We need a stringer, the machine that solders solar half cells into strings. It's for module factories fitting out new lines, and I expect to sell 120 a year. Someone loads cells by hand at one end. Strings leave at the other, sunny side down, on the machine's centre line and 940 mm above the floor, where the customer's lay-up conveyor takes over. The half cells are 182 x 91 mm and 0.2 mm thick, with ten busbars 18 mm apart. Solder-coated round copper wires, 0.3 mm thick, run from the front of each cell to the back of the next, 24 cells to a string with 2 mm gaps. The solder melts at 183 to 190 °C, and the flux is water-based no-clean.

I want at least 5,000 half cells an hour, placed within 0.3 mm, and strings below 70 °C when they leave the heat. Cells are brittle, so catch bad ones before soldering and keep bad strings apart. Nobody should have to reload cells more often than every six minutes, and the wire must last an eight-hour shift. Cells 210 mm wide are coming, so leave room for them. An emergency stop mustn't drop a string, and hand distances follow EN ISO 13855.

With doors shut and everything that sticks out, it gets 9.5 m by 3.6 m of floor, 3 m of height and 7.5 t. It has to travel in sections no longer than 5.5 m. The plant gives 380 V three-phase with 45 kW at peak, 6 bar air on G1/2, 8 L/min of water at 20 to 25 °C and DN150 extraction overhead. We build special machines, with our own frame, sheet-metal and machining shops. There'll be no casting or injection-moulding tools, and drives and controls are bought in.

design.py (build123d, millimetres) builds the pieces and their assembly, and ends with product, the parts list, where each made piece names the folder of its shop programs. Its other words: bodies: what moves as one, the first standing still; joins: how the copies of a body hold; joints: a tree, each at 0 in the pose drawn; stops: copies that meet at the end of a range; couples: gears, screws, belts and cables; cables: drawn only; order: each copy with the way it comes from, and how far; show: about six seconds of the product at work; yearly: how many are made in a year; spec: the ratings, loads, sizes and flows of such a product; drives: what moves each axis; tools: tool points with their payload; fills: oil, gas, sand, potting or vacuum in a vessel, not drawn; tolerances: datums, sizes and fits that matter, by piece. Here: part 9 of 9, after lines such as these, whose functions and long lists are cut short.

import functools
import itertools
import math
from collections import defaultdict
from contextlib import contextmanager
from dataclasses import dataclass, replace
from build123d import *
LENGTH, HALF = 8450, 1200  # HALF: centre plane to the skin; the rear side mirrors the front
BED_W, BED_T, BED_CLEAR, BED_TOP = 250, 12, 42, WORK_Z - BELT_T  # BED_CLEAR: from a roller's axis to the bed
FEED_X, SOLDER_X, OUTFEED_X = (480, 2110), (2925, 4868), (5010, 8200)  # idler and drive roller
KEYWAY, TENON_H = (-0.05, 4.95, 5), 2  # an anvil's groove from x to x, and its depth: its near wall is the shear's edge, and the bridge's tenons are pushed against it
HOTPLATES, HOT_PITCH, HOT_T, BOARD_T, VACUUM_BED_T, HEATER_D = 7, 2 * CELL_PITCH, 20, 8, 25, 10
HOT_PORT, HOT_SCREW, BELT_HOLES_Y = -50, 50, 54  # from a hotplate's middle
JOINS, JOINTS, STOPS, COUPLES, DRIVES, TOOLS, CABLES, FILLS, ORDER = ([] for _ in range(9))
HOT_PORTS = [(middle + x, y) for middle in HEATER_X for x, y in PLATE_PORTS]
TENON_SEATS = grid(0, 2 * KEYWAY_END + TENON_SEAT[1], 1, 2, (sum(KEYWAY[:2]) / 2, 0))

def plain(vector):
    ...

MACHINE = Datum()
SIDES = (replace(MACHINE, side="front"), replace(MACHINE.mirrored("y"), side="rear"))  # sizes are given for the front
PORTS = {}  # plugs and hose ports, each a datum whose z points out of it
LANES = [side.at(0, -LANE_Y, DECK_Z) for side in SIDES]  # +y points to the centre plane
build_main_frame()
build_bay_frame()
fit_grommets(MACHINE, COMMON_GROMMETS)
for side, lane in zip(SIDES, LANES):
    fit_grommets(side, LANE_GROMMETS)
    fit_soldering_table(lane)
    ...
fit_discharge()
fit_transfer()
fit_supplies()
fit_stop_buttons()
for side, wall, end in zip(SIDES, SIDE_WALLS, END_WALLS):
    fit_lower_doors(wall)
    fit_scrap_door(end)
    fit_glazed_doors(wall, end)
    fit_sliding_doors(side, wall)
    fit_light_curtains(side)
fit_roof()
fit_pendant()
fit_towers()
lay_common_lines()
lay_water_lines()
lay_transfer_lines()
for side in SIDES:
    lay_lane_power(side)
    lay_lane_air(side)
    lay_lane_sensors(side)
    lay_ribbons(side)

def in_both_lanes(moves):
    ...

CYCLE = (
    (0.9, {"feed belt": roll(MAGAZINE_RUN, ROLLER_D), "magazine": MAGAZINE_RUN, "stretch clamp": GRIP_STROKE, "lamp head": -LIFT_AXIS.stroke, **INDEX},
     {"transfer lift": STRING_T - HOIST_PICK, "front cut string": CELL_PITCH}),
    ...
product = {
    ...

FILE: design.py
    "joints": JOINTS,  # the controller keeps the robots off their neighbours, and the transfer beam clear of a flip beam that turns
    "stops": STOPS,
    "couples": COUPLES,
    "drives": DRIVES,
    "tools": TOOLS,
    "fills": FILLS,
    "tolerances": {
        # The tenons and the jaw's grooves set the shears' clearance, and are finished in one set-up.
        "Shear bridge": {"features": [{"at": [KEYWAY[0], y, -TENON_H / 2], "place": 0.025} for _, y in TENON_SEATS]},
    },
    # Supply: 380 V, three phases, neutral and earth, 61 A at peak; 4 x 16 + 10 mm2 through the floor gland to the isolator (80 A) in the end panel,
    #   and on to the power panel's terminals.
    # Earth: 10 mm2 from those terminals to the power panel's bolt, on to the bay frame, the main frame, and each lane's terminal row;
    #   from there to the bolt on its lamp head, which the earth core of the lamps' cable reaches too.
    # Behind two contactors in series, which the safety relay opens:
    #   each lane's breaker (40 A), 5 x 6 mm2 to its panel, and there
    #     heat breaker (25 A): lamp controller, four lamps of 2 kW, 9 x 1.5 mm2 to their terminal box, ruled by the pyrometer; the head's thermal cut-out
    #       and exhaust flow switch lie in series with the coil of its safety contactor;
    #       hotplate controller, seven heaters of 0.8 kW, each with its earth and its thermocouple in one lead, and the wire dryer of 0.4 kW
    #     drive breaker (16 A): servo drive for stack lift, pick arm, puller, lamp head, soldering belt, pressing belt and flip beam; robot controller
    #     each servo has one hybrid cable for power, brake and encoder
    #   blower breaker (10 A): vacuum blower, 4 x 1.5 mm2; transfer drive for traverse and lift, the lift's cable through the traverse's chain;
    #     48 V 10 A supply for the five motor rollers, through the drivers in the remote stations, and for the twenty pay-offs, in a loop a lane
    # Before the contactors, supply breaker (10 A): vision computer, service socket, 24 V 20 A supply.
    #   24 V: controller, remote stations, drives' logic and brakes, wire-break boards, flux pumps, pendant, towers, and the door fans in a loop a side
    #   24 V through the safety relay: the valves' coils, and the dump valve, which takes the working air off without it
    #   the vision computer feeds the cell cameras, their backlights and the string cameras
    # EtherCAT: controller, transfer drive, and in each lane station, valves, drive and both heat controllers. Ethernet: pendant, vision, robots.
    # Inputs of the remote stations: reed switches, top-cell sensor, flux level, water flow, and the pay-offs' loop through the wire-break board.
    # Inputs of the safety relay, two channels in series: five stop buttons and the interlocks of the upper doors and the scrap doors.
    # The curtain relay stops each of its zones within 80 ms, by the safe inputs of the servo drives, roller drivers and robot controllers:
    #   the bay's three curtains stop transfer, flip beams and the three outfeed belts, and the lanes, behind the partition, wait;
    #   the hatch's curtain stops feed belts, stack lifts, pick arms and robots.
    # Air: G1/2 inlet, service unit at 6 bar, one valve island a lane; two tubes to each cylinder, one to each Bernoulli pad, air knife and wire dryer,
    #   and from its ejectors one each to robot gripper, flip beam and transfer beam. The blower draws on both soldering beds.
    #   Holding air leaves ahead of the dump valve, through a check valve, for the ejectors and the bistable valves of stretch clamp and ribbon gripper:
    #   a stop moves neither jaw, one of which is always shut on the wires, and no ejector lets go. Before shut-down the pay-offs slacken the dancers.
    # Water: 6 L/min at 20 to 25 C from the plant, by the connector in the floor through both cooling plates in series; 4 kW, 10 K.
    # Cables pass through the decks in grommets that grip them; those of the towers, cell cameras and pay-offs rise beside the decks.
    # The pick arms' tubes and the vacuum hoses have chamfered holes.
    "cables": CABLES,
    "order": ORDER,
    "show": [{"move": {**in_both_lanes(lanes), **transfer}, "seconds": seconds} for seconds, lanes, transfer in CYCLE],
    "spec": {
        "size": [LENGTH, None, 2622],
        "grams": 6_000_000,
        "volts": 380,
        "watts": 40_000,
        "bar": 6,
        "range_c": [60, 245],
        "wetted": [f"{name}-{k + 1}" for name in ("Flux tray", "Drip tray", "Flux standpipe", "Dip roller") for k in range(len(LANES))],
        "meets": ["water-based no-clean flux"],
        "hot": {f"Cartridge heater-{k + 1}": 200 for k in range(2 * HOTPLATES)},
        "flows": [{"of": "air", "bar": 0.1, "in": plain(LANES[0].point(SOLDER_X[0] + BED_CLEAR + HOT_PORTS[-1][0], BELT_HOLES_Y, BED_TOP - 5)),
                   "out": plain(PORTS["front vacuum bed"].point(z=-5)), "bore": 4}],
        "mates": [["Air service unit-1", "G1/2"]],
    },
}
